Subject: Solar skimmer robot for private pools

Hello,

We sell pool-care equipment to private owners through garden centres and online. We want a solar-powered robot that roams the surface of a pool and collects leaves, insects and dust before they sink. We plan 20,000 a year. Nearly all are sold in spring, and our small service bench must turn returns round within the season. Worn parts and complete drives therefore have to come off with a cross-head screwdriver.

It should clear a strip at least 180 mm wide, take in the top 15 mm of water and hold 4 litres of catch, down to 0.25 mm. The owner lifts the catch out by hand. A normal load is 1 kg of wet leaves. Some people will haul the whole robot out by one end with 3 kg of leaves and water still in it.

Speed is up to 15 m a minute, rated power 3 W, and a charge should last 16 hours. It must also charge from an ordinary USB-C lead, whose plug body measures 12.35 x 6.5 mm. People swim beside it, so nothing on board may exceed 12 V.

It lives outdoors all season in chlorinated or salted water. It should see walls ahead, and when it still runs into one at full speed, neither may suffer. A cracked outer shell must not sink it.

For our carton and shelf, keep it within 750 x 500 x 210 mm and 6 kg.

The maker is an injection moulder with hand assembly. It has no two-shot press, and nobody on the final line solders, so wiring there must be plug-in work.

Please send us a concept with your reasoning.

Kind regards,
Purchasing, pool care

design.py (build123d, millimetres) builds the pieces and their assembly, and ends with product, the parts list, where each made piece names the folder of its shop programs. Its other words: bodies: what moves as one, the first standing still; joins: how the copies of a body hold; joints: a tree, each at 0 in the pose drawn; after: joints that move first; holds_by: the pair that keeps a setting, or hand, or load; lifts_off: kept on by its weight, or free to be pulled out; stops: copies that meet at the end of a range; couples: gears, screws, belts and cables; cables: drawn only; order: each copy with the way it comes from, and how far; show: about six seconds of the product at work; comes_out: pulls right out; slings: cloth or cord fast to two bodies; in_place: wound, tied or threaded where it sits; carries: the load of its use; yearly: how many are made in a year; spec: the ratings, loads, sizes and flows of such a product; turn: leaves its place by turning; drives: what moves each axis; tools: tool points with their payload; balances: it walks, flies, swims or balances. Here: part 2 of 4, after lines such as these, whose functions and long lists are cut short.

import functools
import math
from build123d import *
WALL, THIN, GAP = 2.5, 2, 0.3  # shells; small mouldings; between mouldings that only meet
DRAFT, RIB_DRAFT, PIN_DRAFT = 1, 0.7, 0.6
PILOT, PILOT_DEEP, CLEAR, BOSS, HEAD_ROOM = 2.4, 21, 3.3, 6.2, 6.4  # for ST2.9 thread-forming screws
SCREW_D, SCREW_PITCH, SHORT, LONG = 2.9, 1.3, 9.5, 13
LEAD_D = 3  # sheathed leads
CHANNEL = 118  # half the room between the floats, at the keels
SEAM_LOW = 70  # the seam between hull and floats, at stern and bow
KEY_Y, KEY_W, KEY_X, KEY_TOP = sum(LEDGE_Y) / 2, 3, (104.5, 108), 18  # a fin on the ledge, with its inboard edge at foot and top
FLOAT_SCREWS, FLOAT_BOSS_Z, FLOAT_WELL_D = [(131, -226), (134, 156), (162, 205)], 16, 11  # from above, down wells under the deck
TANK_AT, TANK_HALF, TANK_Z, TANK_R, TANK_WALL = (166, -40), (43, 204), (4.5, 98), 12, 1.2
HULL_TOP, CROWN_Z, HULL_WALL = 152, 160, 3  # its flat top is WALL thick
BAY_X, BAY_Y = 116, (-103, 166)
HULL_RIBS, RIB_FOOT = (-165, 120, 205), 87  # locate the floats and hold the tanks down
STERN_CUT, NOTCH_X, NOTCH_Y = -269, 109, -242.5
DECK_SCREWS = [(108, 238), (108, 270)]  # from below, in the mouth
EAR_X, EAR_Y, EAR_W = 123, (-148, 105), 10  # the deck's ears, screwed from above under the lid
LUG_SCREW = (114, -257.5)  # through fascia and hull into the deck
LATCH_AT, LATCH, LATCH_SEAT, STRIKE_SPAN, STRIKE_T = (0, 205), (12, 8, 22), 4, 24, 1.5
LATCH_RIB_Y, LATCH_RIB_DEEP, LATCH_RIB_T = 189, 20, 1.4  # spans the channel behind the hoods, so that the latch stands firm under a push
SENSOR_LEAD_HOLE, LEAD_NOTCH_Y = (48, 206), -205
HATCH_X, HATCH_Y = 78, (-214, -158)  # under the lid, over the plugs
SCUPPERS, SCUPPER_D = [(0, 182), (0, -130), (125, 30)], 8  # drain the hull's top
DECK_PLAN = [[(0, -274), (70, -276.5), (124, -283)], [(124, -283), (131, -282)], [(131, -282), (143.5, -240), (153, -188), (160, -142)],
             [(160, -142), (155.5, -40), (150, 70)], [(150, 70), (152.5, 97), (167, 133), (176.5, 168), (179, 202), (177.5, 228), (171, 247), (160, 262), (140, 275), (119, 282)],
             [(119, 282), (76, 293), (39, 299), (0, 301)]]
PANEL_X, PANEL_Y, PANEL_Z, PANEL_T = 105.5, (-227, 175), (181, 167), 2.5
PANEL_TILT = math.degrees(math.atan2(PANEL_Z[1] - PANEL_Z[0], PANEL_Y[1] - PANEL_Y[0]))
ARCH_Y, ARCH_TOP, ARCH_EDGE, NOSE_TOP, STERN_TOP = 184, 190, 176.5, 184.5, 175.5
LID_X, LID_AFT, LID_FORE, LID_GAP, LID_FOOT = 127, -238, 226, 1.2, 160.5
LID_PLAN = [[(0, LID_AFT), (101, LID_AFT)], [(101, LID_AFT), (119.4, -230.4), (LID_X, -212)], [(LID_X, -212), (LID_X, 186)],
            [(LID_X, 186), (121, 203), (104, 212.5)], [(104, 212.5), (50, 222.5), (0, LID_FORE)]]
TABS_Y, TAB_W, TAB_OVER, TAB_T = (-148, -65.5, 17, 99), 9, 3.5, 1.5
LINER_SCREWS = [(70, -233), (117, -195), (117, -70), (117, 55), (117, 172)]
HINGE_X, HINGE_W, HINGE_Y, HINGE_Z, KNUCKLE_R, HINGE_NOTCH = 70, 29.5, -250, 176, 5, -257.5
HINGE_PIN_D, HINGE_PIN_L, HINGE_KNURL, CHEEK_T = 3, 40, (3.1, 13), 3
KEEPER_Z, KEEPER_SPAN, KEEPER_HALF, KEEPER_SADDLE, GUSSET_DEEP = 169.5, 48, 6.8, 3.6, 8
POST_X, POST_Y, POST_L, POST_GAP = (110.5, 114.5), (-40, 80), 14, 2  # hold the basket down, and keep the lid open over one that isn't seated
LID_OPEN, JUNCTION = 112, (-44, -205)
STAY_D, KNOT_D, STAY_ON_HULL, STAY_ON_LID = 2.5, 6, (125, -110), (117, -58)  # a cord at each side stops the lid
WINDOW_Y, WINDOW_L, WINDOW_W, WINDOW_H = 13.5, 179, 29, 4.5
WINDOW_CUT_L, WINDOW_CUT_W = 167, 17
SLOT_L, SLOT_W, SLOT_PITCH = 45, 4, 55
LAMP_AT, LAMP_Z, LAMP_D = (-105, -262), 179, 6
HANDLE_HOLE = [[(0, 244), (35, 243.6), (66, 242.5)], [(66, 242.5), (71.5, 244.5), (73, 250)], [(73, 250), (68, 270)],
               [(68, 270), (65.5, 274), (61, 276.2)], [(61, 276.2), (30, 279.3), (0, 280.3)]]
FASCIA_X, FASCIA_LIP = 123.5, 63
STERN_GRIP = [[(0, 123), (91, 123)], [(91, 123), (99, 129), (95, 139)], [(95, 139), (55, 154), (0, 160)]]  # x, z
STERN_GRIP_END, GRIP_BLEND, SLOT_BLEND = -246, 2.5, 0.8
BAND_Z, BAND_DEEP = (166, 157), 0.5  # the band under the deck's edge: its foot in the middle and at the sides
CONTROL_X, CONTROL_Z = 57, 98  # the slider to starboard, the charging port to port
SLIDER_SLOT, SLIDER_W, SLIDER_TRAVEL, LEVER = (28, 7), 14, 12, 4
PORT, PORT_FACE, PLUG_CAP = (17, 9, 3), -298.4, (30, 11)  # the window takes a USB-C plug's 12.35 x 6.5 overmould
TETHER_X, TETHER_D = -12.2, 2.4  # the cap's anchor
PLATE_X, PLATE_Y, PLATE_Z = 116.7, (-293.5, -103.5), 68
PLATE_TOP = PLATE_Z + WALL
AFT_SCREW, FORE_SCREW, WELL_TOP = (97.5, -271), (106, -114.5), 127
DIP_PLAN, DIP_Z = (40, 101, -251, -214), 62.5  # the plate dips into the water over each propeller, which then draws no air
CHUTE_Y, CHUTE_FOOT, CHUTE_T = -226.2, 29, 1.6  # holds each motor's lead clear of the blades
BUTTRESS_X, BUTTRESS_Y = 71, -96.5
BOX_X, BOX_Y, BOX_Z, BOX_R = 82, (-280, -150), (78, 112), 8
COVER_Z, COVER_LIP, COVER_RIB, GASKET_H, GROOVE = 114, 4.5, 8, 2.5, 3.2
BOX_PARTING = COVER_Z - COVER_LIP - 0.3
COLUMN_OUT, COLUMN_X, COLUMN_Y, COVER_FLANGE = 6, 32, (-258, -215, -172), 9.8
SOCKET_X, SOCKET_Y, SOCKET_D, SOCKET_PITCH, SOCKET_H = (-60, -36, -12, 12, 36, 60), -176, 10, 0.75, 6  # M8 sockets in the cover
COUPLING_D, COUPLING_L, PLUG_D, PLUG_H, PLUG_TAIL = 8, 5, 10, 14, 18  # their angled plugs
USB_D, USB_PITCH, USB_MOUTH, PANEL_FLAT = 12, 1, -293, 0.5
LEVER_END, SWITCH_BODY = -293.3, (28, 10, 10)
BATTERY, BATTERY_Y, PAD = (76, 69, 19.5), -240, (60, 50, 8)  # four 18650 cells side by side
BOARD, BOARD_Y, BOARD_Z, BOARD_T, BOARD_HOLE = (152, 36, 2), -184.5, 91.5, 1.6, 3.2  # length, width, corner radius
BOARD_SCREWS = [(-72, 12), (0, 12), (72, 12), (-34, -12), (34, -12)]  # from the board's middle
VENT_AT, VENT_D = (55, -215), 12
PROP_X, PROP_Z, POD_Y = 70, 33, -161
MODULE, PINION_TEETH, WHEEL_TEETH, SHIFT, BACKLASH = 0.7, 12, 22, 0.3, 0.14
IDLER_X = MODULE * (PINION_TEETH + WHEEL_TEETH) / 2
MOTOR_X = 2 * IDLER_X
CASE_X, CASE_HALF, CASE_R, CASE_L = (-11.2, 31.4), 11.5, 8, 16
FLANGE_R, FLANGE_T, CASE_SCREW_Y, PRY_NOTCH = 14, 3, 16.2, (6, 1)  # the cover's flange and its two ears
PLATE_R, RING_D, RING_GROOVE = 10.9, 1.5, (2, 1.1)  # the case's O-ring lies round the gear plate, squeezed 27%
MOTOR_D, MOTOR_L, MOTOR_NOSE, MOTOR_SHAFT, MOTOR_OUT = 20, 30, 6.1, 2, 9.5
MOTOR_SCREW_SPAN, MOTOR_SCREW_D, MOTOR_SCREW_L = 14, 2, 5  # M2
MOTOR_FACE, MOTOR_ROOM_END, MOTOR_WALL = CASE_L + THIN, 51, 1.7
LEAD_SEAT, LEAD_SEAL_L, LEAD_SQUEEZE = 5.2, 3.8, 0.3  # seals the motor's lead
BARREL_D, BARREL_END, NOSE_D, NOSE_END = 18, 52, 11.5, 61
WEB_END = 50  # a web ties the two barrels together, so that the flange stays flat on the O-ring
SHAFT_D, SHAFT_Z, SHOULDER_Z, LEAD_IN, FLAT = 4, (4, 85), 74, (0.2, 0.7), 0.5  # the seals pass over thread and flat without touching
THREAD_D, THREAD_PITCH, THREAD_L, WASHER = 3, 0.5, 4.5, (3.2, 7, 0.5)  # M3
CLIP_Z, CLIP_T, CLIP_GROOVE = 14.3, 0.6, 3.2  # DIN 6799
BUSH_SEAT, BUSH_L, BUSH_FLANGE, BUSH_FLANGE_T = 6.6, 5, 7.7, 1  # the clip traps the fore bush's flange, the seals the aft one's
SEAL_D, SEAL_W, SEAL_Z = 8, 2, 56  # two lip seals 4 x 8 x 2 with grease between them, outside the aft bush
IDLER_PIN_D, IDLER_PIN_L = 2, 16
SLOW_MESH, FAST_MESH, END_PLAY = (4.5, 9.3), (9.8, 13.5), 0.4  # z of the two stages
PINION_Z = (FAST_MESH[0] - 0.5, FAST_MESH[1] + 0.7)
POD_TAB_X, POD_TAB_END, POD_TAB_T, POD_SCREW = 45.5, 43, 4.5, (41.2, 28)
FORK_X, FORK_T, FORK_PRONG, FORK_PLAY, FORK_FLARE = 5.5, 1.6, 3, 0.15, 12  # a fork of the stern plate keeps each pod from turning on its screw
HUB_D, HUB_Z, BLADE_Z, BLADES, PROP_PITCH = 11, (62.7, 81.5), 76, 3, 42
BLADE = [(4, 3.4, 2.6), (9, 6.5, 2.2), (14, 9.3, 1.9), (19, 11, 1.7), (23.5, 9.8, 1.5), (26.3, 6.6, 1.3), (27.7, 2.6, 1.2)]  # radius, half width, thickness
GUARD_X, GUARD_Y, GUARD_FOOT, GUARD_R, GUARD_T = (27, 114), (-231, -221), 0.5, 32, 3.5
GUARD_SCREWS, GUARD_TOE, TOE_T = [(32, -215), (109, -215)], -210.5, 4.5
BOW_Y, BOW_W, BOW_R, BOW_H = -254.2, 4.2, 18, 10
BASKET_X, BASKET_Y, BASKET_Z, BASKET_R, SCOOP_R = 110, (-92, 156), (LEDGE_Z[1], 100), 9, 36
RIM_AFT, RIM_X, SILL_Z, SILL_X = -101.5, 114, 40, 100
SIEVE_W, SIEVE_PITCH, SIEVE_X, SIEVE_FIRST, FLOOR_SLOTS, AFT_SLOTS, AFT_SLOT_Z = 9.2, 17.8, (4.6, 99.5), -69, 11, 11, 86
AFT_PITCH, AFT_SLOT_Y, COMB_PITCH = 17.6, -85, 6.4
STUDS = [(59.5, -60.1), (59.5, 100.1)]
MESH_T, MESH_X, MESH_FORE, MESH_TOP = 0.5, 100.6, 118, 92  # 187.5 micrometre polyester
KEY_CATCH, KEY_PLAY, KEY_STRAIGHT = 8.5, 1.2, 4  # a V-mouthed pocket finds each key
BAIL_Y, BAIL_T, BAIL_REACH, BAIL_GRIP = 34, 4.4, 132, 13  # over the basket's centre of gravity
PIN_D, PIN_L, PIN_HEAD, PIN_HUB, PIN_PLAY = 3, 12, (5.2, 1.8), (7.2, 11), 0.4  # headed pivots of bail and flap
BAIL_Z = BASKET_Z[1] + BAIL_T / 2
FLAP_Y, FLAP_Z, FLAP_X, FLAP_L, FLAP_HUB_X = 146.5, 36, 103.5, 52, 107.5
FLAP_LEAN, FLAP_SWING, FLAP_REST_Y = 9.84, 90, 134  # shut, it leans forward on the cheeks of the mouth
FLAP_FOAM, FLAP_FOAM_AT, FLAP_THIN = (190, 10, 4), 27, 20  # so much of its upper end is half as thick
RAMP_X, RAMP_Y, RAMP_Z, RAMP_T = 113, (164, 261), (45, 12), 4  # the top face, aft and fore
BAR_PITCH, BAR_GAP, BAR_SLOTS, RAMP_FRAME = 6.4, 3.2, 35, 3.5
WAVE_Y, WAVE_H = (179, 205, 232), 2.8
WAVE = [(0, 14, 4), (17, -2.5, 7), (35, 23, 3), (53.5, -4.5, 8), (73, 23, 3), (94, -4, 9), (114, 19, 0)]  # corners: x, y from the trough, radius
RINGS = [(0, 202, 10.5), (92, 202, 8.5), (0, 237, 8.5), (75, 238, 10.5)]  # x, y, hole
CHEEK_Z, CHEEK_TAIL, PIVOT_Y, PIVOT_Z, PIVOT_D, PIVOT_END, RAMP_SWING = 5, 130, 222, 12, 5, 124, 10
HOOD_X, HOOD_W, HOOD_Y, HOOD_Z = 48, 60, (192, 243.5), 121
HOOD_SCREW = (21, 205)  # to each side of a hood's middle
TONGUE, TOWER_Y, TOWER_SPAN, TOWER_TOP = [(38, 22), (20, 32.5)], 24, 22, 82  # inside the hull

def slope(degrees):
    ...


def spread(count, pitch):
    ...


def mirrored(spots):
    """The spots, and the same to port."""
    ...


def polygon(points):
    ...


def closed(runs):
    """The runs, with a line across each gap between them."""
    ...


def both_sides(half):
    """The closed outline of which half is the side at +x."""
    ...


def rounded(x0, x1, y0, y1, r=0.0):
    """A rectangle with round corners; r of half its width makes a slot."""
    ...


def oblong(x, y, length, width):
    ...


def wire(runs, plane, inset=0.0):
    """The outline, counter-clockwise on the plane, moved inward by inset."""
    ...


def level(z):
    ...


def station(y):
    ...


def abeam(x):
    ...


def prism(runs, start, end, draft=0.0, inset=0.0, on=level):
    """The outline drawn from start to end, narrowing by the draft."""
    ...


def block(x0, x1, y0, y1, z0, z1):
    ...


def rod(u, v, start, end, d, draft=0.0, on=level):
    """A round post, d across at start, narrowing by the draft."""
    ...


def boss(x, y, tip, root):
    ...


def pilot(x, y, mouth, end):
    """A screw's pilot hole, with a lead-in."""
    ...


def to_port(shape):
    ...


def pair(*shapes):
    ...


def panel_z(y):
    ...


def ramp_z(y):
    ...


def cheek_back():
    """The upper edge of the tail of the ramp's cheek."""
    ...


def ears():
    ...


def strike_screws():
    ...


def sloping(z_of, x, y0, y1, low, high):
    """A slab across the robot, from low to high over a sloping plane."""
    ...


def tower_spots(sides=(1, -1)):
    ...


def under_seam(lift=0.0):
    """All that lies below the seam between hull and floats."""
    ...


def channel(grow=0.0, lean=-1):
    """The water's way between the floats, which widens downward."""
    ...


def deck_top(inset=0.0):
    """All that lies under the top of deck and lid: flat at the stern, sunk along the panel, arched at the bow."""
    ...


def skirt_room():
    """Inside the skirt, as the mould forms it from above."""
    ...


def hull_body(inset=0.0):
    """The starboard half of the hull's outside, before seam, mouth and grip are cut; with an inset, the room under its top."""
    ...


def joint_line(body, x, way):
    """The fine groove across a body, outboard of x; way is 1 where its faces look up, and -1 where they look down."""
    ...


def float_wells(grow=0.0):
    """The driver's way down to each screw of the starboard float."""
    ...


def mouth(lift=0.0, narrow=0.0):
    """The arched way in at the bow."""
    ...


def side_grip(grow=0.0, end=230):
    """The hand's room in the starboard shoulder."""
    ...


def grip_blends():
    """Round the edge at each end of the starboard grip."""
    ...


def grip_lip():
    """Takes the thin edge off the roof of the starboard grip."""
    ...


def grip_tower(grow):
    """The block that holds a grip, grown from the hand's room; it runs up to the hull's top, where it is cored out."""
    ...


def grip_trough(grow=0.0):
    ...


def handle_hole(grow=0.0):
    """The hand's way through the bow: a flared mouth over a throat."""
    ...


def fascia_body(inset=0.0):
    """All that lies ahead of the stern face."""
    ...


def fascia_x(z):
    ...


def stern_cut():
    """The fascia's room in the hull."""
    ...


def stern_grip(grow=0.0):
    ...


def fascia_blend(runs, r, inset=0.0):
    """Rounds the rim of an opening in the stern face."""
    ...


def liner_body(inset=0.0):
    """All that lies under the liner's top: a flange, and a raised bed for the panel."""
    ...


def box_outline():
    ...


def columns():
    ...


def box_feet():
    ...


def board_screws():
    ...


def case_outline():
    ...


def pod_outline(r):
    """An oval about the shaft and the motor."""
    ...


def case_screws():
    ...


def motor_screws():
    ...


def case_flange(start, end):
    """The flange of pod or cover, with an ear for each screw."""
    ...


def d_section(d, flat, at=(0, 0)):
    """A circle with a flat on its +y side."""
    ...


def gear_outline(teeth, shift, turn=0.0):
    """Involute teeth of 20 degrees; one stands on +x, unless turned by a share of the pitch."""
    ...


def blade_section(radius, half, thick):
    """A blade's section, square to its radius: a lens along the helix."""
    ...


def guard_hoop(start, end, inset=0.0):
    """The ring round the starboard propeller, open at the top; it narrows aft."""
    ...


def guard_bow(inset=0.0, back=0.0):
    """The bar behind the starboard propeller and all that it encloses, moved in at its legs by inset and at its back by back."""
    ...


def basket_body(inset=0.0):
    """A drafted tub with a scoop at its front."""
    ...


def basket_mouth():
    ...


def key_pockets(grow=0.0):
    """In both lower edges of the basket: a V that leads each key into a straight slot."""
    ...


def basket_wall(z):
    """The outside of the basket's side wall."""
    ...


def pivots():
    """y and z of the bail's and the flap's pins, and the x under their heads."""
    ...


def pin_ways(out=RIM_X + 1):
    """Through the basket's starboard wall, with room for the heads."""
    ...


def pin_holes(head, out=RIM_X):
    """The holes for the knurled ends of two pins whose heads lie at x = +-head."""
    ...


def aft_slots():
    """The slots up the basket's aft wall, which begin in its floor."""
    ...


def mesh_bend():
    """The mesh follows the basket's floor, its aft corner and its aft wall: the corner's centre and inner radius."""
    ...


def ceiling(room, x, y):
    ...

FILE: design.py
def make_hull():
    under, room = HULL_TOP - WALL, hull_body(HULL_WALL)
    wall = (channel(HULL_WALL - 0.2, 1) & block(100, 160, BAY_Y[0], 325, 50, 170)) - channel()
    ribs = [prism(rounded(CHANNEL - 0.2, 230, y - 0.7, y + 0.7), SEAM_LOW + 10, HULL_TOP, -RIB_DRAFT) for y in HULL_RIBS]
    towers = tower_spots((1,))
    bosses = [rod(x, y, TOWER_TOP, 135, 2 * SCREW_D, -PIN_DRAFT) for x, y in towers] + [boss(*FORE_SCREW, WELL_TOP, HULL_TOP)] + [boss(x, y, HULL_TOP - 11, HULL_TOP) for x, y in ears()]
    tank_x0, tank_x1 = (TANK_AT[0] + x for x in spread(2, 2 * TANK_HALF[0]))
    over_tank = [prism(rounded(tank_x0, tank_x1, 0, TANK_Z[1] + GAP, TANK_R), y - 3, y + 3, on=station) for y in HULL_RIBS[:2]]
    with BuildPart() as part:
        add(hull_body())
        add(room.cut(wall, grip_tower(HULL_WALL), *ribs, *bosses, *float_wells(THIN)), mode=Mode.SUBTRACT)
        add(under_seam(), mode=Mode.SUBTRACT)
        add([mouth(), side_grip(), grip_trough() & skirt_room()], mode=Mode.SUBTRACT)
        add(grip_blends(), mode=Mode.SUBTRACT)
        add(grip_lip(), mode=Mode.SUBTRACT)
        add([stern_cut(), block(-30, NOTCH_X, -319, NOTCH_Y, 140, 199), block(-40, 0, -330, 330, 40, 210)], mode=Mode.SUBTRACT)
        add([rib & block(CHANNEL + WALL - 0.8, 213, -300, 300, RIB_FOOT, 98) for rib in ribs])
        add([well & block(100, 200, -300, 300, 0, 100) for well in float_wells(THIN)] + [rod(x, y, FLOAT_BOSS_Z - 2, FLOAT_BOSS_Z + 1, BOSS + 4.4, -DRAFT) for x, y in FLOAT_SCREWS])
        add(prism(rounded(-1, CHANNEL, LATCH_RIB_Y - LATCH_RIB_T / 2, LATCH_RIB_Y + LATCH_RIB_T / 2), under - LATCH_RIB_DEEP, under + 0.2, -RIB_DRAFT))
        add([*over_tank, *float_wells(), joint_line(hull_body(), 181, 1)], mode=Mode.SUBTRACT)
        add([rod(x, y, FLOAT_BOSS_Z, FLOAT_BOSS_Z - 3, BOSS + GAP, -15) + rod(x, y, FLOAT_BOSS_Z, FLOAT_BOSS_Z + 4, CLEAR) for x, y in FLOAT_SCREWS], mode=Mode.SUBTRACT)
        with BuildSketch(level(under - 0.2)):
            with Locations((0, sum(BAY_Y) / 2)):
                RectangleRounded(2 * BAY_X, BAY_Y[1] - BAY_Y[0], 3)
            with Locations(DECK_SCREWS + [LUG_SCREW, STAY_ON_HULL] + [(HOOD_X + s * HOOD_SCREW[0], HOOD_SCREW[1]) for s in (1, -1)]):
                Circle(CLEAR / 2)
            with Locations(SENSOR_LEAD_HOLE):
                SlotOverall(23, PLUG_D + 2, rotation=90)
            with Locations((0, sum(HATCH_Y) / 2)):
                RectangleRounded(2 * HATCH_X, HATCH_Y[1] - HATCH_Y[0], 10)
            with Locations(LATCH_AT):
                Rectangle(LATCH[0] + 0.2, LATCH[1] + 0.2)
        extrude(amount=WALL + 1, mode=Mode.SUBTRACT)
        add([prism(both_sides(HANDLE_HOLE), under - 1, HULL_TOP + 1, inset=0.5), pilot(*FORE_SCREW, WELL_TOP, under),
             *(pilot(x, y, TOWER_TOP, ceiling(room, x, y) - 0.3) for x, y in towers), *(pilot(x, y, HULL_TOP, HULL_TOP - 9) for x, y in ears())], mode=Mode.SUBTRACT)
        mirror(about=Plane.YZ)
        add([rod(x, y, under - 0.2, HULL_TOP, SCUPPER_D) for x, y in mirrored(SCUPPERS)], mode=Mode.SUBTRACT)
    return part.part


def keeper_screws():
    return mirrored([(HINGE_X + dx, HINGE_Y) for dx in spread(2, KEEPER_SPAN)])


def make_deck():
    opening = both_sides(LID_PLAN)
    flange = prism(opening, HULL_TOP, 195, -RIB_DRAFT, -LID_GAP - THIN + 0.1) & block(-140, 140, -260, 170, HULL_TOP, 195)
    collar = handle_hole(WALL) & block(-100, 100, 200, 300, HULL_TOP, 200)
    cheeks = [prism(rounded(x - CHEEK_T / 2, x + CHEEK_T / 2, HINGE_NOTCH, HINGE_Y - 1), KEEPER_Z, 185, -RIB_DRAFT)
              for x, in mirrored([(HINGE_X + dx,) for dx in spread(2, HINGE_W + 1.2 + CHEEK_T)])]
    stop = prism(rounded(HINGE_X - HINGE_PIN_L / 2, HINGE_X + HINGE_PIN_L / 2, HINGE_NOTCH - THIN - 0.3, HINGE_NOTCH + 0.8), KEEPER_Z, 185, -RIB_DRAFT)  # backs up the stay cords
    screws = [(x, y, HULL_TOP) for x, y in mirrored(DECK_SCREWS + [LUG_SCREW])] + [(x, y, KEEPER_Z) for x, y in keeper_screws()]
    room, reach, seat = deck_top(WALL), HINGE_PIN_L / 2 + 0.4, HINGE_PIN_D / 2 + 0.1
    pin_way = prism(rounded(HINGE_X - reach, HINGE_X + reach, HINGE_Y - seat, LID_AFT + 2), HINGE_Z + seat, 145, -RIB_DRAFT)  # the lid's pins slide in from ahead
    with BuildPart() as part:
        add(deck_top())
        add(prism(both_sides(DECK_PLAN), 110, 195, DRAFT, -0.8), mode=Mode.INTERSECT)
        add(room.cut(flange, collar, *cheeks, *pair(stop), *(boss(x, y, z, 195) for x, y, z in screws), rod(*LAMP_AT, LAMP_Z - 8, 185, LAMP_D + 3.5, -DRAFT)), mode=Mode.SUBTRACT)
        add(rod(*LAMP_AT, LAMP_Z, LAMP_Z - 3, LAMP_D + 2, -20))
        add([prism(opening, 145, 195, RIB_DRAFT, -LID_GAP - 0.5), handle_hole(), rod(*LAMP_AT, 160, 185, LAMP_D + 0.1)], mode=Mode.SUBTRACT)
        add(pair(prism(rounded(HINGE_X - HINGE_W / 2 - 0.4, HINGE_X + HINGE_W / 2 + 0.4, HINGE_NOTCH, LID_AFT + 2), 145, 190, RIB_DRAFT, -0.4),
                 pin_way, prism(rounded(LID_X - 1, LID_X + 6, LEAD_NOTCH_Y - 3, LEAD_NOTCH_Y + 3), HULL_TOP + LEAD_D + 1, 145, -3)), mode=Mode.SUBTRACT)
        add([pilot(x, y, z, ceiling(room, x, y) + 0.3) for x, y, z in screws], mode=Mode.SUBTRACT)
        for x, y in ears():
            root = LID_X + LID_GAP
            pad = prism(polygon([(root - 0.1, HULL_TOP), (root + 1, HULL_TOP), (root + 1, 180), (root + 0.2, 180)]), y - EAR_W / 2 - 2, y + EAR_W / 2 + 2, on=station) & deck_top(0.3)
            ear = prism(rounded(x - 4.5, root + 1, y - EAR_W / 2, y + EAR_W / 2), HULL_TOP, HULL_TOP + THIN) - rod(x, y, HULL_TOP, HULL_TOP + THIN, CLEAR)
            add(pair(pad, ear))
    return part.part


def make_hinge_keeper():
    """Two saddles that shut a pin in from below and from ahead."""
    seat, under = HINGE_PIN_D / 2 + 0.1, HINGE_Z - HINGE_PIN_D / 2 - 0.1 - KEEPER_Z
    saddles = [(x, 0) for x in spread(2, HINGE_W + 1.2 + KEEPER_SADDLE)]
    with BuildPart() as part:
        with BuildSketch():
            RectangleRounded(KEEPER_SPAN + 9, 2 * KEEPER_HALF, 3)
            with Locations((0, KEEPER_HALF)):
                Rectangle(HINGE_W + 0.6, KEEPER_HALF, mode=Mode.SUBTRACT)
            with GridLocations(KEEPER_SPAN, 0, 2, 1):
                Circle(CLEAR / 2, mode=Mode.SUBTRACT)
        extrude(amount=-WALL)
        add([prism(rounded(x - KEEPER_SADDLE / 2, x + KEEPER_SADDLE / 2, 0.2 - seat, KEEPER_HALF - 0.3), 0, under + HINGE_PIN_D - 0.5, DRAFT) for x, _ in saddles])
        add(prism(rounded(-KEEPER_SPAN / 2, KEEPER_SPAN / 2, -KEEPER_HALF, seat), under, under + 5, -DRAFT), mode=Mode.SUBTRACT)
    return part.part


def hinge_bores(out=HINGE_X + HINGE_W):
    """A sliding fit on the pin, whose knurled middle grips; the lead-in lies outboard."""
    x0, x1, d = HINGE_X - HINGE_W / 2, HINGE_X + HINGE_W / 2, HINGE_PIN_D + 0.04
    return pair(rod(HINGE_Y, HINGE_Z, x0 - 0.5, x1, d, on=abeam) + rod(HINGE_Y, HINGE_Z, x1, x1 - 0.9, d + 1, 30, abeam) + rod(HINGE_Y, HINGE_Z, x1, out, d + 1, on=abeam))


def make_lid_frame():
    plan, (y0, y1) = both_sides(LID_PLAN), PANEL_Y
    x0, x1 = HINGE_X - HINGE_W / 2, HINGE_X + HINGE_W / 2
    knuckle = rod(HINGE_Y, HINGE_Z, x0, x1, 2 * KNUCKLE_R, on=abeam) + block(x0, x1, HINGE_Y, LID_AFT + 3, HINGE_Z + 1, HINGE_Z + KNUCKLE_R - 0.05)
    wedge = prism(polygon([(HINGE_Y, HINGE_Z - KNUCKLE_R + 0.4), (LID_AFT + 1, HINGE_Z - GUSSET_DEEP), (LID_AFT + 1, HINGE_Z + 2), (HINGE_Y, HINGE_Z + 2)]), x0, x1, on=abeam)
    knuckle += [wedge & prism(rounded(HINGE_X + dx - 1, HINGE_X + dx + 1, -260, -230), HINGE_Z + 3, LID_FOOT, RIB_DRAFT) for dx in spread(3, 12)]  # gussets
    tabs = pair(*(sloping(panel_z, (PANEL_X - TAB_OVER, PANEL_X + 4), y - TAB_W / 2, y + TAB_W / 2, -2, TAB_T) for y in TABS_Y))
    tabs += [sloping(panel_z, (-TAB_W / 2, TAB_W / 2), a, b, -1.5, TAB_T) for a, b in ((y0 - 4, y0 + TAB_OVER), (y1 - TAB_OVER, y1 + 2))]
    screws, room = mirrored(LINER_SCREWS), deck_top(WALL)
    with BuildPart() as part:
        add(deck_top())
        add(prism(plan, LID_FOOT, 195, RIB_DRAFT, -0.2), mode=Mode.INTERSECT)
        add((room & prism(plan, LID_FOOT - 1, 195, RIB_DRAFT, THIN)).cut(*(boss(x, y, LID_FOOT, 185) for x, y in screws)), mode=Mode.SUBTRACT)
        add(sloping(panel_z, (-PANEL_X - 0.2, PANEL_X + 0.2), y0 - 0.2, y1 + 0.2, -6, 3), mode=Mode.SUBTRACT)
        add(block(-TAB_W / 2 + 1, TAB_W / 2 - 1, y1, ARCH_Y - 2, PANEL_Z[1] + 0.5, 195), mode=Mode.SUBTRACT)
        add([tab - sloping(panel_z, (-PANEL_X - 0.2, PANEL_X + 0.2), y0 - 0.2, y1 + 0.2, -6, 0) for tab in tabs] + pair(knuckle))
        add([*hinge_bores(), *(pilot(x, y, LID_FOOT, ceiling(room, x, y)) for x, y in screws)], mode=Mode.SUBTRACT)
    return part.part


def lid_post(y):
    """A tapered channel that reaches down to the basket's starboard rim."""
    def at(z, x0):
        grow = (z - BASKET_Z[1] - POST_GAP) * slope(PIN_DRAFT)
        x1, half, t = POST_X[1] + grow, POST_L / 2 + grow, 1.5 + 2 * grow
        side = [(x1, half), (x0, half), (x0, half - t), (x1 - t, half - t)]
        return wire(polygon([(x, y + v) for x, v in side] + [(x, y - v) for x, v in side[::-1]]), level(z))
    return Solid.make_loft([at(BASKET_Z[1] + POST_GAP, POST_X[0]), at(LID_FOOT - 1, PANEL_X + 2)], True)


def make_lid_liner():
    under = LID_FOOT - THIN
    with BuildSketch(level(150)) as grid:
        with Locations([(x, sum(PANEL_Y) / 2) for x in spread(4, 44)]):
            Rectangle(1.4, PANEL_Y[1] - PANEL_Y[0])
        with Locations([(0, sum(PANEL_Y) / 2 + y) for y in spread(7, 50)]):
            Rectangle(2 * PANEL_X, 1.4)
    ribs = Solid.extrude(grid.sketch.face(), (0, 0, 40)) & sloping(panel_z, (-120, 120), -240, 190, -PANEL_T - THIN - 2.8, 0)
    with BuildPart() as part:
        add(liner_body())
        add(prism(both_sides(LID_PLAN), under - 1, 190, inset=0.2), mode=Mode.INTERSECT)
        add(liner_body(THIN) - ribs, mode=Mode.SUBTRACT)
        add([boss(x, y, under + 11, under + 1) for x, y in strike_screws()] + pair(rod(*STAY_ON_LID, LID_FOOT + THIN, under + 1, KNOT_D + 2, -DRAFT)))
        add(pair(*map(lid_post, POST_Y)))
        add([pilot(x, y, under, under + 9.5) for x, y in strike_screws()], mode=Mode.SUBTRACT)
        with BuildSketch(level(150)):
            with Locations((0, WINDOW_Y)):
                SlotOverall(WINDOW_CUT_L + 1.5, WINDOW_CUT_W + 1.5, rotation=90)
            with Locations(mirrored(LINER_SCREWS + [STAY_ON_LID])):
                Circle(CLEAR / 2)
            with Locations(JUNCTION):
                RectangleRounded(26, 20, 3)
        extrude(amount=40, mode=Mode.SUBTRACT)
    return part.part


def make_solar_panel():
    """A laminate with its top on z = 0, and a potted junction underneath."""
    length = (PANEL_Y[1] - PANEL_Y[0]) / math.cos(math.radians(PANEL_TILT)) - 1.2  # the frame shrinks more in the cold
    middle = sum(PANEL_Y) / 2 - WINDOW_Y
    with BuildPart() as part:
        with BuildSketch():
            with Locations((0, middle)):
                Rectangle(2 * PANEL_X - 1, length)
            SlotOverall(WINDOW_CUT_L + 0.4, WINDOW_CUT_W + 0.4, rotation=90, mode=Mode.SUBTRACT)
        extrude(amount=-PANEL_T)
        with BuildSketch(level(-PANEL_T)):
            with Locations((JUNCTION[0], JUNCTION[1] - WINDOW_Y)):
                RectangleRounded(22, 16, 2)
        extrude(amount=-7)
    return part.part


def make_window():
    with BuildPart() as part:
        with BuildSketch():
            SlotOverall(WINDOW_L, WINDOW_W, rotation=90)
        extrude(amount=1.6, taper=2)
        with BuildSketch(level(1.6)):
            SlotOverall(WINDOW_L - 6, WINDOW_W - 6, rotation=90)
        extrude(amount=WINDOW_H - 1.6, taper=25)
        fillet(part.edges().group_by(Axis.Z)[-1], 1.5)
        with BuildSketch():
            SlotOverall(WINDOW_CUT_L, WINDOW_CUT_W, rotation=90)
        extrude(amount=-PANEL_T - THIN, taper=DRAFT)
        with BuildSketch(level(-PANEL_T - THIN)):
            SlotOverall(WINDOW_CUT_L - 3.2, WINDOW_CUT_W - 3.2, rotation=90)
        extrude(amount=PANEL_T + WINDOW_H, taper=DRAFT, mode=Mode.SUBTRACT)
        with BuildSketch():
            with GridLocations(0, SLOT_PITCH, 1, 3):
                SlotOverall(SLOT_L, SLOT_W, rotation=90)
        extrude(amount=WINDOW_H + 1, mode=Mode.SUBTRACT)
    return part.part


def port_outline(x=0, y=0):
    length, width, r = PORT
    return rounded(x - length / 2, x + length / 2, y - width / 2, y + width / 2, r)


def make_fascia():
    under, (x, y), (ax, ay) = HULL_TOP - WALL, LUG_SCREW, AFT_SCREW
    face = both_sides([[(0, FASCIA_LIP), (CHANNEL - 6, FASCIA_LIP)], [(CHANNEL - 6, FASCIA_LIP), (CHANNEL - 1, SEAM_LOW + GAP)], [(fascia_x(SEAM_LOW), SEAM_LOW + GAP), (fascia_x(179), 179)]])
    band = closed([[(-128, BAND_Z[1]), (0, BAND_Z[0]), (128, BAND_Z[1])], [(128, 178)], [(-128, 178)]])
    lug_section = polygon([(NOTCH_X + 1, under - WALL), (x + 4, under - WALL), (x + 4, under - 13), (x + 6.5, under - 13), (x + 6.5, under), (NOTCH_X + 1, under)])
    lug = prism(lug_section, y + 5, -300, -RIB_DRAFT, 0.25, station) & block(100, 130, -310, -240, 100, under + 0.5)
    foot = prism(rounded(ax - BOSS / 2, ax + BOSS / 2, PLATE_Z, PLATE_TOP + 9.5), ay + BOSS / 2, -300, -RIB_DRAFT, on=station) & block(0, 130, -310, -240, PLATE_TOP, 100)
    with BuildPart() as part:
        add(fascia_body())
        add(prism(face, -305, -230, on=station), mode=Mode.INTERSECT)
        add(fascia_body(WALL).cut(stern_grip(WALL), *pair(lug, foot)), mode=Mode.SUBTRACT)
        add(block(-140, 140, -289, -230, 165, 190) - deck_top(WALL + GAP), mode=Mode.SUBTRACT)
        add(prism(oblong(-CONTROL_X, CONTROL_Z, *PLUG_CAP), PORT_FACE, PORT_FACE + 2.4, -10, -0.2, station))  # the cap's seat
        add([stern_grip(), prism(oblong(CONTROL_X, CONTROL_Z, *SLIDER_SLOT), -305, -290, on=station), prism(port_outline(-CONTROL_X, CONTROL_Z), PORT_FACE + 6, PORT_FACE, -DRAFT, 0.1, station),
             rod(TETHER_X - CONTROL_X, CONTROL_Z, PORT_FACE, PORT_FACE + 6, TETHER_D, on=station)], mode=Mode.SUBTRACT)
        add([fascia_blend(both_sides(STERN_GRIP), GRIP_BLEND, 0.4), fascia_blend(oblong(CONTROL_X, CONTROL_Z, *SLIDER_SLOT), SLOT_BLEND)], mode=Mode.SUBTRACT)
        add(prism(band, -305, -265, on=station) - fascia_body(BAND_DEEP), mode=Mode.SUBTRACT)
        add(pair(rod(x, y, under - WALL - 1, under + 1, CLEAR), pilot(ax, ay, PLATE_TOP, PLATE_TOP + 11),
                 prism(rounded(ax - 1.3, ax + 1.3, -293.5, ay - 3.2), PLATE_TOP - 1, PLATE_TOP + 7.8, DRAFT)), mode=Mode.SUBTRACT)
    return part.part


def make_slider():
    """The knob, along its own z from the end of its stem."""
    stem, high = 13, SLIDER_SLOT[1] - 1
    with BuildPart() as part:
        with BuildSketch():
            RectangleRounded(SLIDER_W, high, 2.9)
        extrude(amount=stem + 1.5, taper=RIB_DRAFT)
        with BuildSketch(level(stem + 1.5)):
            with GridLocations(3, 0, 3, 1):
                Rectangle(1.4, high - 2)
        extrude(amount=0.8, taper=10)
        with BuildSketch():
            Rectangle(LEVER - 0.4, LEVER - 0.4)
        extrude(amount=5.5, mode=Mode.SUBTRACT)
        with BuildSketch():
            Rectangle(LEVER - 1, LEVER - 1)
            with GridLocations(8.4, 0, 2, 1):
                Circle(1.2)
        extrude(amount=stem - 0.5, taper=RIB_DRAFT, mode=Mode.SUBTRACT)
    return part.part

def make_port_plug():
    """Along its own z, outward from its seat. It stays on a barbed anchor, bends open at a groove, and has a notch for a nail at its free end."""
    end, bead, r = PORT_FACE - USB_MOUTH, -4.1, TETHER_D / 2
    with BuildPart() as part:
        with BuildSketch():
            SlotOverall(*PLUG_CAP)
        extrude(amount=2.5, taper=8)
        fillet(part.edges().group_by(Axis.Z)[-1], 1)
        add([prism(port_outline(), 0, bead, inset=-0.1), prism(port_outline(), bead, end, 25, -0.4)])  # its end shuts the socket's mouth
        add(turned((0, 0), (0, bead - 2.6), (r - 0.5, bead - 2.6), (r + 0.6, bead - 0.4), (r + 0.6, bead), (r, bead), (r, 0)).moved(Pos(TETHER_X, 0)))
        with BuildSketch():
            with Locations((-PORT[0] / 2 - 1.3, 0)):
                Rectangle(1.6, PLUG_CAP[1] + 1)
            with Locations((PLUG_CAP[0] / 2, 0)):
                Rectangle(7, PLUG_CAP[1] + 1)
        extrude(amount=1.2, mode=Mode.SUBTRACT)
    return part.part


def pylon(inset=0.0):
    """The leg under the stern plate that carries the starboard pod."""
    foot = PROP_Z + POD_TAB_T / 2
    plan = rounded(PROP_X + MOTOR_X + MOTOR_D / 2 + MOTOR_WALL + 0.9, PROP_X + POD_TAB_X + 0.5, POD_Y - POD_TAB_END - 2.2, POD_Y - MOTOR_FACE - THIN - 0.7, 3)
    return prism(plan, foot + (inset or -2), PLATE_TOP + (1 if inset else -1), -RIB_DRAFT, inset)


def pod_fork():
    """Straddles the flanges of the starboard pod and its gear cover; its mouth is flared to lead them in."""
    x, foot, throat = PROP_X + FORK_X, PROP_Z + CASE_HALF + GAP, PROP_Z + FLANGE_R + GAP
    aft, fore = POD_Y - MOTOR_FACE - THIN - FORK_PLAY, POD_Y - CASE_L + FLANGE_T + FORK_PLAY
    fin = prism(rounded(x - FORK_T / 2, x + FORK_T / 2, aft - FORK_PRONG, fore + FORK_PRONG), foot, PLATE_Z, -RIB_DRAFT)
    return fin - prism(rounded(x - FORK_T, x + FORK_T, aft, fore), throat, foot - 1, -FORK_FLARE)


def dip(inset=0.0):
    """The sunk part of the plate over the starboard propeller."""
    return prism(rounded(*DIP_PLAN, 8), DIP_Z + inset, PLATE_TOP + (1 if inset else -0.5), -28, 0.6 * inset)


def lead_way():
    """Up the starboard chute, which pinches the lead at its top, and out by a slot to the plate's edge."""
    x, r = PROP_X + MOTOR_X, LEAD_D / 2
    chute = prism(rounded(x - r, x + r, CHUTE_Y - r - 0.2, CHUTE_Y + 6), PLATE_TOP + 1, CHUTE_FOOT - 1, -PIN_DRAFT, 0.1)
    return chute + prism(rounded(x, PLATE_X + 1, CHUTE_Y + 2.7, CHUTE_Y + 5.9), PLATE_TOP + 1, DIP_Z - 1, -PIN_DRAFT)


def make_stern_plate():
    y0, y1 = PLATE_Y
    wells, foot = mirrored([FORE_SCREW]), PROP_Z + POD_TAB_T / 2
    px, py = PROP_X + POD_SCREW[0], POD_Y - POD_SCREW[1]
    lead_x, half = PROP_X + MOTOR_X, LEAD_D / 2 + 0.4 + CHUTE_T
    with BuildPart() as part:
        with BuildSketch(level(PLATE_Z)):
            with Locations((0, (y0 + y1) / 2)):
                Rectangle(2 * PLATE_X, y1 - y0)
        extrude(amount=WALL)
        add(prism(rounded(-PLATE_X + 0.3, PLATE_X - 0.3, y1 - 3.5, y1 - 0.1), PLATE_TOP, HULL_TOP - WALL - GAP, RIB_DRAFT))
        add(pair(prism(rounded(BUTTRESS_X - 1.2, BUTTRESS_X + 1.2, y1 - 2, BUTTRESS_Y), PLATE_Z, BASKET_Z[1] - THIN, RIB_DRAFT)))
        add([prism(rounded(-x, x, y - 0.9, y + 0.9), PLATE_TOP, PLATE_TOP + 6, DRAFT) for x, y in ((34, -240), (100, -190), (100, -135))])
        add(pair(dip(), prism(rounded(lead_x - half, lead_x + half, CHUTE_Y - half, CHUTE_Y + 2.2), CHUTE_FOOT, DIP_Z + 1, -PIN_DRAFT)))
        add(pair(dip(WALL), lead_way()), mode=Mode.SUBTRACT)
        add([rod(x, y, WELL_TOP, PLATE_TOP, HEAD_ROOM + 2 * THIN, -RIB_DRAFT) for x, y in wells] + pair(pylon(), pod_fork()))
        add([boss(x, y, BOX_Z[0] - 0.5, PLATE_TOP) for x, y in mirrored(GUARD_SCREWS)])
        add(pair(prism(rounded(PROP_X - 0.8, PROP_X + 0.8, POD_Y - BARREL_END + 2, POD_Y - MOTOR_FACE - 6), PROP_Z + BARREL_D / 2 + 0.1, PLATE_Z, -RIB_DRAFT)))  # takes knocks on a pod
        add([rod(x, y, WELL_TOP - WALL, PLATE_Z - 1, HEAD_ROOM, -RIB_DRAFT) for x, y in wells], mode=Mode.SUBTRACT)
        add(sloping(lambda y: foot + (y - py) * slope(RIB_DRAFT), (-130, 130), POD_Y - POD_TAB_END - 0.2, POD_Y, -5, 0), mode=Mode.SUBTRACT)  # the seats of the pods' tabs
        add(pair(pylon(THIN) - prism(rounded(px - 6, px + 6, py - 3, py + 3), foot + 12, foot, -DRAFT)), mode=Mode.SUBTRACT)
        add([rod(x, y, WELL_TOP - 4, WELL_TOP + 1, CLEAR) for x, y in wells] + [pilot(x, y, PLATE_Z, BOX_Z[0]) for x, y in mirrored(GUARD_SCREWS)]
            + pair(pilot(px, py, foot - 0.1, foot + 13)), mode=Mode.SUBTRACT)
        with BuildSketch(level(PLATE_Z)):
            with Locations(mirrored([AFT_SCREW]) + box_feet()):
                Circle(CLEAR / 2)
        extrude(amount=WALL, mode=Mode.SUBTRACT)
    return part.part


def box_body(inset=0.0):
    return prism(box_outline(), BOX_Z[1] + (8 if inset else 0), BOX_Z[0] + inset, RIB_DRAFT, inset - (0.1 if inset else 0))


def box_windows(out=BOX_Y[0] - 2):
    """The charging socket's hole, and the switch's cut-out."""
    length, width, deep = SWITCH_BODY
    return [prism(d_section(USB_D + GAP, PANEL_FLAT, (-CONTROL_X, CONTROL_Z)), out, BOX_Y[0] + 4, on=station),
            prism(rounded(CONTROL_X - length / 2, CONTROL_X + length / 2, CONTROL_Z - width / 2, CONTROL_Z + width / 2), BOX_Y[0] + 4, BOX_Y[0] - 2, -DRAFT, -0.15, station)]


def make_box():
    floor, (y0, y1) = BOX_Z[0] + WALL, BOX_Y
    webs = [rounded(x - 0.9, x + 0.9, *sorted((y, y - math.copysign(COLUMN_OUT + 1.5, y - sum(BOX_Y) / 2)))) if abs(x) < BOX_X else
            rounded(*sorted((x, x - math.copysign(COLUMN_OUT + 1.5, x))), y - 0.9, y + 0.9) for x, y in columns()]
    cradle = rounded(-BATTERY[0] / 2, BATTERY[0] / 2, BATTERY_Y - BATTERY[1] / 2, BATTERY_Y + BATTERY[1] / 2)
    with BuildPart() as part:
        add(box_body())
        add([rod(x, y, BOX_PARTING, z, BOSS + 1, RIB_DRAFT) for x, y in columns() for z in (PLATE_TOP, COVER_Z)] + [prism(web, BOX_PARTING, BOX_Z[0] + 1, RIB_DRAFT, -0.2) for web in webs])
        add(prism(rounded(CONTROL_X - 19, CONTROL_X + 19, CONTROL_Z - 9, CONTROL_Z + 9, 2), y0 + 1.5, y0 - 0.5, on=station))
        add(box_body(WALL), mode=Mode.SUBTRACT)
        add(prism(cradle, floor, floor + 9, RIB_DRAFT, -1.9).cut(prism(cradle, floor, floor + 10, -RIB_DRAFT, -0.2), prism(rounded(-50, 50, y0, y0 + 9), floor, floor + 10, -RIB_DRAFT)))
        add(pair(prism(rounded(19, 21, y0 + 1.5, BATTERY_Y - BATTERY[1] / 2 - 0.2), floor, floor + 12, RIB_DRAFT)))
        add([boss(x, y, z, floor) for x, y, z in board_screws()])
        add([pilot(x, y, z, floor) for x, y, z in board_screws()] + [pilot(x, y, a, b) for x, y in columns() for a, b in ((COVER_Z, PLATE_TOP), (PLATE_TOP, COVER_Z))], mode=Mode.SUBTRACT)
        add(box_windows(), mode=Mode.SUBTRACT)
    return part.part


def make_box_cover():
    plan, side = box_outline(), (GROOVE - WALL) / 2
    pad_top = BOX_Z[0] + WALL + BATTERY[2] + 0.7 * PAD[2]
    with BuildPart() as part:
        add(prism(plan, COVER_Z, COVER_Z + WALL, inset=-COVER_FLANGE))
        add(prism(plan, COVER_Z, COVER_Z - COVER_LIP, DRAFT, -side - 1.5) - prism(plan, COVER_Z, COVER_Z - 6, -DRAFT, -side))
        add(prism(plan, COVER_Z, COVER_Z - GASKET_H / 2, DRAFT, WALL + side) - prism(plan, COVER_Z, COVER_Z - 6, -DRAFT, WALL + side + 1.2))
        add(prism(plan, COVER_Z, COVER_Z - COVER_RIB, DRAFT, BOX_R - 2.5) - prism(plan, COVER_Z, COVER_Z - COVER_RIB, -DRAFT, BOX_R - 0.7))  # stiffens it between the screws
        with BuildSketch(level(COVER_Z)):
            with Locations([(x, BATTERY_Y) for x in spread(4, 16)]):
                Rectangle(1.6, PAD[1] - 4)
        extrude(amount=pad_top - COVER_Z, taper=DRAFT)
        with BuildSketch(level(COVER_Z)):
            with Locations(columns() + [VENT_AT]):
                Circle(CLEAR / 2)
        extrude(amount=WALL, mode=Mode.SUBTRACT)
        add([prism(d_section(SOCKET_D + GAP, PANEL_FLAT, (x, SOCKET_Y)), COVER_Z, COVER_Z + WALL) for x in SOCKET_X], mode=Mode.SUBTRACT)
    return part.part


def make_box_gasket():
    path = wire(box_outline(), level(GASKET_H / 2), WALL / 2)
    with BuildPart() as part:
        with BuildSketch(Plane(path @ 0, z_dir=path % 0)):
            Circle(GASKET_H / 2)
        sweep(path=path)
    return part.part


def make_battery_pad():
    with BuildPart() as part:
        with BuildSketch():
            RectangleRounded(PAD[0], PAD[1], 4)
        extrude(amount=PAD[2])
    return part.part


def make_main_board():
    with BuildPart() as part:
        with BuildSketch():
            RectangleRounded(*BOARD)
            with Locations(BOARD_SCREWS):
                Circle(BOARD_HOLE / 2, mode=Mode.SUBTRACT)
        extrude(amount=BOARD_T)
    return part.part


def make_pod():
    wall_end, motor_end, bore, floor, step = MOTOR_FACE + THIN, MOTOR_FACE + MOTOR_L, MOTOR_D + 0.9, BARREL_END - THIN, SEAL_Z - BUSH_FLANGE_T
    with BuildPart() as part:
        add([case_flange(CASE_L, wall_end), *(boss(x, y, CASE_L + 9, CASE_L + 1) for x, y in case_screws())])
        add([rod(MOTOR_X, 0, MOTOR_FACE, MOTOR_ROOM_END + THIN, bore + 2 * MOTOR_WALL, RIB_DRAFT), rod(MOTOR_X, 0, MOTOR_ROOM_END, MOTOR_ROOM_END + LEAD_SEAL_L + 1.4, LEAD_SEAT + 3.3, DRAFT)])
        add([rod(0, 0, MOTOR_FACE, BARREL_END, BARREL_D, RIB_DRAFT), rod(0, 0, BARREL_END, NOSE_END, NOSE_D, DRAFT)])
        add(prism(rounded(0, MOTOR_X, -THIN / 2, THIN / 2), wall_end, WEB_END, RIB_DRAFT))
        add(prism(rounded(MOTOR_X + MOTOR_D / 2, POD_TAB_X, -POD_TAB_T / 2, POD_TAB_T / 2), CASE_L, POD_TAB_END, RIB_DRAFT, -0.15))
        add([prism(pod_outline(PLATE_R + 0.1), CASE_L, MOTOR_FACE), prism(pod_outline(PLATE_R + RING_GROOVE[0]), CASE_L, CASE_L + RING_GROOVE[1])], mode=Mode.SUBTRACT)
        add([rod(MOTOR_X, 0, MOTOR_FACE, motor_end + 0.5, bore, RIB_DRAFT), rod(MOTOR_X, 0, motor_end, MOTOR_ROOM_END, MOTOR_D - 1, DRAFT),
             rod(MOTOR_X, 0, MOTOR_ROOM_END, MOTOR_ROOM_END + 6, LEAD_D + GAP, -RIB_DRAFT), rod(MOTOR_X, 0, MOTOR_ROOM_END, MOTOR_ROOM_END + LEAD_SEAL_L, LEAD_SEAT + 0.05, RIB_DRAFT)], mode=Mode.SUBTRACT)
        add([rod(0, 0, MOTOR_FACE, floor, BARREL_D - 2 * THIN, RIB_DRAFT), rod(0, 0, floor, step, BUSH_SEAT), rod(0, 0, step - 1.5, step, BUSH_SEAT, -3),
             rod(0, 0, step, NOSE_END, SEAL_D - 0.06, -PIN_DRAFT), rod(0, 0, NOSE_END, NOSE_END - 1, SEAL_D + 0.7, 20)], mode=Mode.SUBTRACT)
        add([rod(*POD_SCREW, -5, 5, CLEAR, on=station), *(pilot(x, y, CASE_L, CASE_L + 9) for x, y in case_screws())], mode=Mode.SUBTRACT)
    return part.part


def make_lead_seal():
    bore, r = LEAD_D / 2, LEAD_SEAT / 2 + LEAD_SQUEEZE
    with BuildPart() as part:
        with BuildSketch(Plane.XZ):
            Polygon((bore, 0), (r, 0), (r, LEAD_SEAL_L - 0.6), (r - 0.5, LEAD_SEAL_L), (bore, LEAD_SEAL_L), align=None)
        revolve(axis=Axis.Z)
    return part.part


def make_gear_plate():
    with BuildPart() as part:
        add(prism(pod_outline(PLATE_R), CASE_L, MOTOR_FACE))
        add([rod(0, 0, MOTOR_FACE, CASE_L + BUSH_L, BUSH_SEAT + 3.6, DRAFT), rod(IDLER_X, 0, CASE_L, FAST_MESH[1] + END_PLAY, 5, DRAFT)])
        add([rod(0, 0, CASE_L, CASE_L + BUSH_L, BUSH_SEAT), rod(IDLER_X, 0, 10, MOTOR_FACE, IDLER_PIN_D - 0.02), rod(MOTOR_X, 0, CASE_L, MOTOR_FACE, MOTOR_NOSE + 0.1),
             *(rod(x, y, CASE_L, MOTOR_FACE, MOTOR_SCREW_D + 0.3) for x, y in motor_screws())], mode=Mode.SUBTRACT)
    return part.part


def make_gear_cover():
    width, deep = PRY_NOTCH
    with BuildPart() as part:
        add(prism(case_outline(), CASE_L, 0, RIB_DRAFT))
        fillet(part.edges().group_by(Axis.Z)[0], 1.5)
        add(case_flange(CASE_L, CASE_L - FLANGE_T))
        add(prism(case_outline(), CASE_L, 1.8, RIB_DRAFT, THIN), mode=Mode.SUBTRACT)
        add(rod(IDLER_X, 0, SLOW_MESH[0] - END_PLAY, 1, 5, -DRAFT))
        add(rod(0, 0, SLOW_MESH[0], 1, 8, -DRAFT) - rod(0, 0, SLOW_MESH[0], SHAFT_Z[0] - 0.2, SHAFT_D + 1, DRAFT))  # takes the thrust and keeps the wheel on its shaft
        add(rod(MOTOR_X, 0, MOTOR_FACE - MOTOR_OUT - 2 * END_PLAY, 1, 3, -DRAFT))  # and the pinion on its own
        add([rod(IDLER_X, 0, 1.6, SLOW_MESH[0], IDLER_PIN_D + 0.1), *(rod(x, y, CASE_L - FLANGE_T, CASE_L, CLEAR) for x, y in case_screws())], mode=Mode.SUBTRACT)
        with BuildSketch(level(CASE_L - FLANGE_T)):
            with GridLocations(0, 2 * FLANGE_R, 1, 2):
                Rectangle(width, 2 * deep)
        extrude(amount=FLANGE_T - 1.2, mode=Mode.SUBTRACT)
    return part.part


def make_motor_pinion():
    low, high = PINION_Z
    with BuildPart() as part:
        add(prism(gear_outline(PINION_TEETH, SHIFT), low, high))
        add(prism(d_section(MOTOR_SHAFT - 0.06, FLAT), low, high), mode=Mode.SUBTRACT)
    return part.part


def make_idler():
    with BuildPart() as part:
        add(prism(gear_outline(WHEEL_TEETH, -SHIFT, 0.5), *FAST_MESH))
        add(prism(gear_outline(PINION_TEETH, SHIFT, 0.5), SLOW_MESH[0], FAST_MESH[0]))
        add(rod(0, 0, SLOW_MESH[0], FAST_MESH[1], IDLER_PIN_D + 0.2), mode=Mode.SUBTRACT)
    return part.part


def make_shaft_wheel():
    low, high = SLOW_MESH[0] + 0.4, SLOW_MESH[1] - 0.5
    with BuildPart() as part:
        add(prism(gear_outline(WHEEL_TEETH, -SHIFT), low, high))
        add([prism(d_section(SHAFT_D - 0.06, FLAT), low, high), rod(0, 0, low, low + THIN, 10.8, 3) - rod(0, 0, low, high, 6.6, -3)], mode=Mode.SUBTRACT)
    return part.part


def shaft_flats():
    return [(SHAFT_Z[0], SLOW_MESH[1] - 0.5), (BLADE_Z - 0.5, SHAFT_Z[1])]


def make_propeller_shaft():
    (z0, z1), r, t, groove = SHAFT_Z, SHAFT_D / 2, THREAD_D / 2, (CLIP_Z - 0.05, CLIP_Z + CLIP_T + 0.05)
    with BuildPart() as part:
        with BuildSketch(Plane.XZ):
            Polygon((0, z0), (r - 0.3, z0), (r, z0 + 0.3), (r, groove[0]), (CLIP_GROOVE / 2, groove[0]), (CLIP_GROOVE / 2, groove[1]), (r, groove[1]),
                    (r, SHOULDER_Z - LEAD_IN[1]), (r - LEAD_IN[0], SHOULDER_Z), (t, SHOULDER_Z), (t, z1 - 0.4), (t - 0.4, z1), (0, z1), align=None)
        revolve(axis=Axis.Z)
        add([block(-r, r, radius - FLAT, r + 1, a, b) for radius, (a, b) in zip((r, t), shaft_flats())], mode=Mode.SUBTRACT)
    return part.part


def make_shaft_bush():
    """A flanged bush, with the flange under z = 0."""
    bore, seat = SHAFT_D / 2 + 0.12, BUSH_SEAT / 2 + 0.04
    with BuildPart() as part:
        with BuildSketch(Plane.XZ):
            Polygon((bore + 0.3, -BUSH_FLANGE_T), (BUSH_FLANGE / 2, -BUSH_FLANGE_T), (BUSH_FLANGE / 2, 0), (seat, 0), (seat, BUSH_L - 0.4), (seat - 0.3, BUSH_L),
                    (bore, BUSH_L), (bore, 0.3 - BUSH_FLANGE_T), align=None)
        revolve(axis=Axis.Z)
    return part.part


def make_propeller():
    """Its hub is clamped between two washers, against the shaft's shoulder."""
    blade, seat = Solid.make_loft([blade_section(*row) for row in BLADE]), SHOULDER_Z + WASHER[2]
    with BuildPart() as part:
        add([rod(0, 0, BLADE_Z, z, HUB_D, RIB_DRAFT) for z in HUB_Z])
        with PolarLocations(0, BLADES):
            add(blade)
        add([rod(0, 0, seat, HUB_Z[0], WASHER[1] + GAP, -RIB_DRAFT), rod(0, 0, seat, BLADE_Z, THREAD_D + 0.08), prism(d_section(THREAD_D + 0.08, FLAT), BLADE_Z, HUB_Z[1], -PIN_DRAFT)], mode=Mode.SUBTRACT)
    return part.part


@functools.cache
def make_starboard_guard():
    (x0, x1), (y0, y1) = GUARD_X, GUARD_Y
    toes = [rounded(a, b, PLATE_Z - TOE_T - 0.2, PLATE_Z + 1) for a, b in ((x0 + 0.5, GUARD_SCREWS[0][0] + 4.5), (GUARD_SCREWS[1][0] - 4.5, x1 - 0.5))]
    with BuildPart() as part:
        add(guard_hoop(y1, y0) - guard_hoop(y1, y0, GUARD_T))
        add([prism(toe, y0, GUARD_TOE, RIB_DRAFT, on=station) for toe in toes])
        add(guard_bow() - guard_bow(GUARD_T - 0.1, BOW_W))
        add([block(0, 140, -260, -200, PLATE_Z, 150), *(rod(x, y, PLATE_Z - TOE_T - 1, PLATE_Z + 1, CLEAR) for x, y in GUARD_SCREWS)], mode=Mode.SUBTRACT)
    return part.part


def make_port_guard():
    with BuildPart() as part:
        add(to_port(make_starboard_guard()))
    return part.part


def make_basket():
    (y0, y1), (z0, z1) = BASKET_Y, BASKET_Z
    outer, wall_x = basket_body(), basket_wall(z1)
    shoe = prism(rounded(SILL_X + 1, BASKET_X - 0.1, KEY_Y - KEY_CATCH - WALL, KEY_Y + KEY_CATCH + WALL), z0, z0 + BASKET_R + 2, -RIB_DRAFT)  # stands flat on the ledge
    low = math.radians(FLAP_SWING - FLAP_LEAN)
    rest_z = FLAP_Z + (FLAP_Y - FLAP_REST_Y - 0.9) / math.tan(low) - THIN / 2 / math.sin(low)
    rest = prism(rounded(SILL_X, RIM_X, FLAP_REST_Y - 0.9, FLAP_REST_Y + 0.9), rest_z, z0, -RIB_DRAFT)  # for the open flap
    with BuildPart() as part:
        add(outer & block(-130, 130, -120, 180, 0, z1))
        add(prism(rounded(-RIM_X, RIM_X, RIM_AFT, y1 - 8, 6), z1 - THIN, z1))
        add(pair(shoe))
        add(basket_body(THIN).cut(*key_pockets(THIN), *pair(rest)), mode=Mode.SUBTRACT)
        add(pair(prism(closed([[(BAIL_Y + 10, z1)], [(BAIL_Y + 5, BAIL_Z + 3), (BAIL_Y, BAIL_Z + 5.5), (BAIL_Y - 5, BAIL_Z + 3)], [(BAIL_Y - 10, z1)]]), wall_x - THIN, wall_x + 0.5, on=abeam)))
        add(pair(*pin_ways()), mode=Mode.SUBTRACT)
        add([*key_pockets(), basket_mouth(), *aft_slots()], mode=Mode.SUBTRACT)
        add([block(x - 1, x + 1, y1 - 7, y1 + 10, SILL_Z - 2.5, SILL_Z + 1) for x in spread(30, COMB_PITCH)], mode=Mode.SUBTRACT)
        with BuildSketch(level(z0 - 1)):
            with Locations([(s * sum(SIEVE_X) / 2, SIEVE_FIRST + k * SIEVE_PITCH) for s in (1, -1) for k in range(FLOOR_SLOTS)]):
                SlotOverall(SIEVE_X[1] - SIEVE_X[0], SIEVE_W)
        extrude(amount=THIN + 2, mode=Mode.SUBTRACT)
        with BuildSketch(level(z0)):
            with Locations(mirrored(STUDS)):
                Circle(3)
                Circle(1.5, mode=Mode.SUBTRACT)
        extrude(amount=-0.8)
    return part.part


def make_filter_mesh():
    y, z, r = mesh_bend()
    on = lambda radius, a: (y + radius * math.cos(math.radians(a)), z + radius * math.sin(math.radians(a)))
    up = lambda p: (p[0] - (MESH_TOP - z) * math.sin(math.radians(DRAFT)), p[1] + (MESH_TOP - z) * math.cos(math.radians(DRAFT)))
    outer, inner = ([on(radius, a) for a in (180 + DRAFT, 225, 270)] for radius in (r + MESH_T, r))
    with BuildPart() as part:
        add(prism(closed([outer, [(MESH_FORE, z - r - MESH_T)], [(MESH_FORE, z - r)], inner[::-1], [up(inner[0])], [up(outer[0])]]), -MESH_X, MESH_X, on=abeam))
    return part.part


def bail_x():
    return basket_wall(BASKET_Z[1]) - THIN - PIN_PLAY


def make_bail():
    """Flat, about its own pivot."""
    x = bail_x()
    with BuildPart() as part:
        with BuildSketch():
            with Locations((0, -BAIL_REACH / 2 + 10)):
                RectangleRounded(2 * x - 2, BAIL_REACH + 20, 12)
            with Locations((0, -BAIL_REACH / 2 + 10 + BAIL_GRIP)):
                RectangleRounded(2 * x - 16, BAIL_REACH + 20, 8, mode=Mode.SUBTRACT)
            with Locations((0, 20)):
                Rectangle(2 * x, 40, mode=Mode.SUBTRACT)
        extrude(amount=BAIL_T / 2, both=True, taper=1.5)
        add(pair(rod(0, 0, x - PIN_HUB[1], x, PIN_HUB[0], on=abeam)))
        add(pin_holes(pivots()[0][2]), mode=Mode.SUBTRACT)
    return part.part


def make_flap():
    """Flat, about its own pivot, with its aft face up; two ribs frame the foam."""
    length, width, thick = FLAP_FOAM
    with BuildPart() as part:
        with BuildSketch():
            with Locations((0, (FLAP_L - 2.5) / 2)):
                RectangleRounded(2 * FLAP_X, FLAP_L + 2.5, 1.5)
        extrude(amount=THIN / 2, both=True)
        add(block(-FLAP_X - 1, FLAP_X + 1, FLAP_L - FLAP_THIN, FLAP_L + 1, -THIN, 0), mode=Mode.SUBTRACT)  # from its fore face
        with BuildSketch(level(THIN / 2)):
            with Locations([(0, FLAP_FOAM_AT + y) for y in spread(2, width + 2)]):
                Rectangle(length, 1.4)
        extrude(amount=thick - 1, taper=DRAFT)
        add(pair(rod(0, 0, FLAP_HUB_X - PIN_HUB[1], FLAP_HUB_X, PIN_HUB[0], on=abeam)))
        add(pin_holes(pivots()[1][2]), mode=Mode.SUBTRACT)
    return part.part


def make_flap_float():
    """Closed-cell foam, self-adhesive."""
    with BuildPart() as part:
        with BuildSketch():
            RectangleRounded(*FLAP_FOAM[:2], 2)
        extrude(amount=FLAP_FOAM[2])
    return part.part


def ramp_wave():
    """A wavy rib about its troughs, which narrows downward."""
    spots, top, deep = sorted(mirrored(WAVE)), 2, 18
    with BuildSketch(level(top)) as wave:
        with BuildLine():
            FilletPolyline([(x, y) for x, y, r in spots], radius=[r for x, y, r in spots[1:-1]])
            offset(amount=1)
        make_face()
    return Solid.extrude_taper(wave.sketch.face(), (0, 0, -deep), RIB_DRAFT)


def make_intake_ramp():
    (y0, y1), reach = RAMP_Y, (-RAMP_X - 1, RAMP_X + 1)
    cheek = polygon([(CHEEK_TAIL, CHEEK_Z), (y1 - 22, CHEEK_Z), (y1, ramp_z(y1) - RAMP_T - 0.5), (y1, ramp_z(y1) + 3), (y0, ramp_z(y0) + 3), *cheek_back()])
    leaning = prism(polygon([(RAMP_X, 0), (RAMP_X + 3, 0), (RAMP_X + 3 - 60 * slope(DRAFT), 60), (RAMP_X - 60 * slope(DRAFT), 60)]), 100, 300, on=station)
    with BuildSketch() as slots:
        with Locations([(x, (y0 + y1) / 2) for x in spread(BAR_SLOTS, BAR_PITCH)]):
            Rectangle(BAR_GAP, y1 - y0 - 2 * RAMP_FRAME)
        for x, y, d in mirrored(RINGS):
            with Locations((x, y)):
                Circle(d / 2 + 2.5, mode=Mode.SUBTRACT)
                Circle(d / 2)
    with BuildPart() as part:
        add(sloping(ramp_z, reach, y0, y1, -RAMP_T, 0))
        extrude(slots.sketch, amount=60, mode=Mode.SUBTRACT)
        add([ramp_wave().moved(Pos(0, y, ramp_z(y))) & sloping(ramp_z, reach, y0, y1, -RAMP_T - WAVE_H, -0.6) for y in WAVE_Y])
        add(pair((prism(cheek, 100, 130, on=abeam) & leaning) + rod(PIVOT_Y, PIVOT_Z, RAMP_X + 1, PIVOT_END, PIVOT_D, on=abeam)))
    return part.part
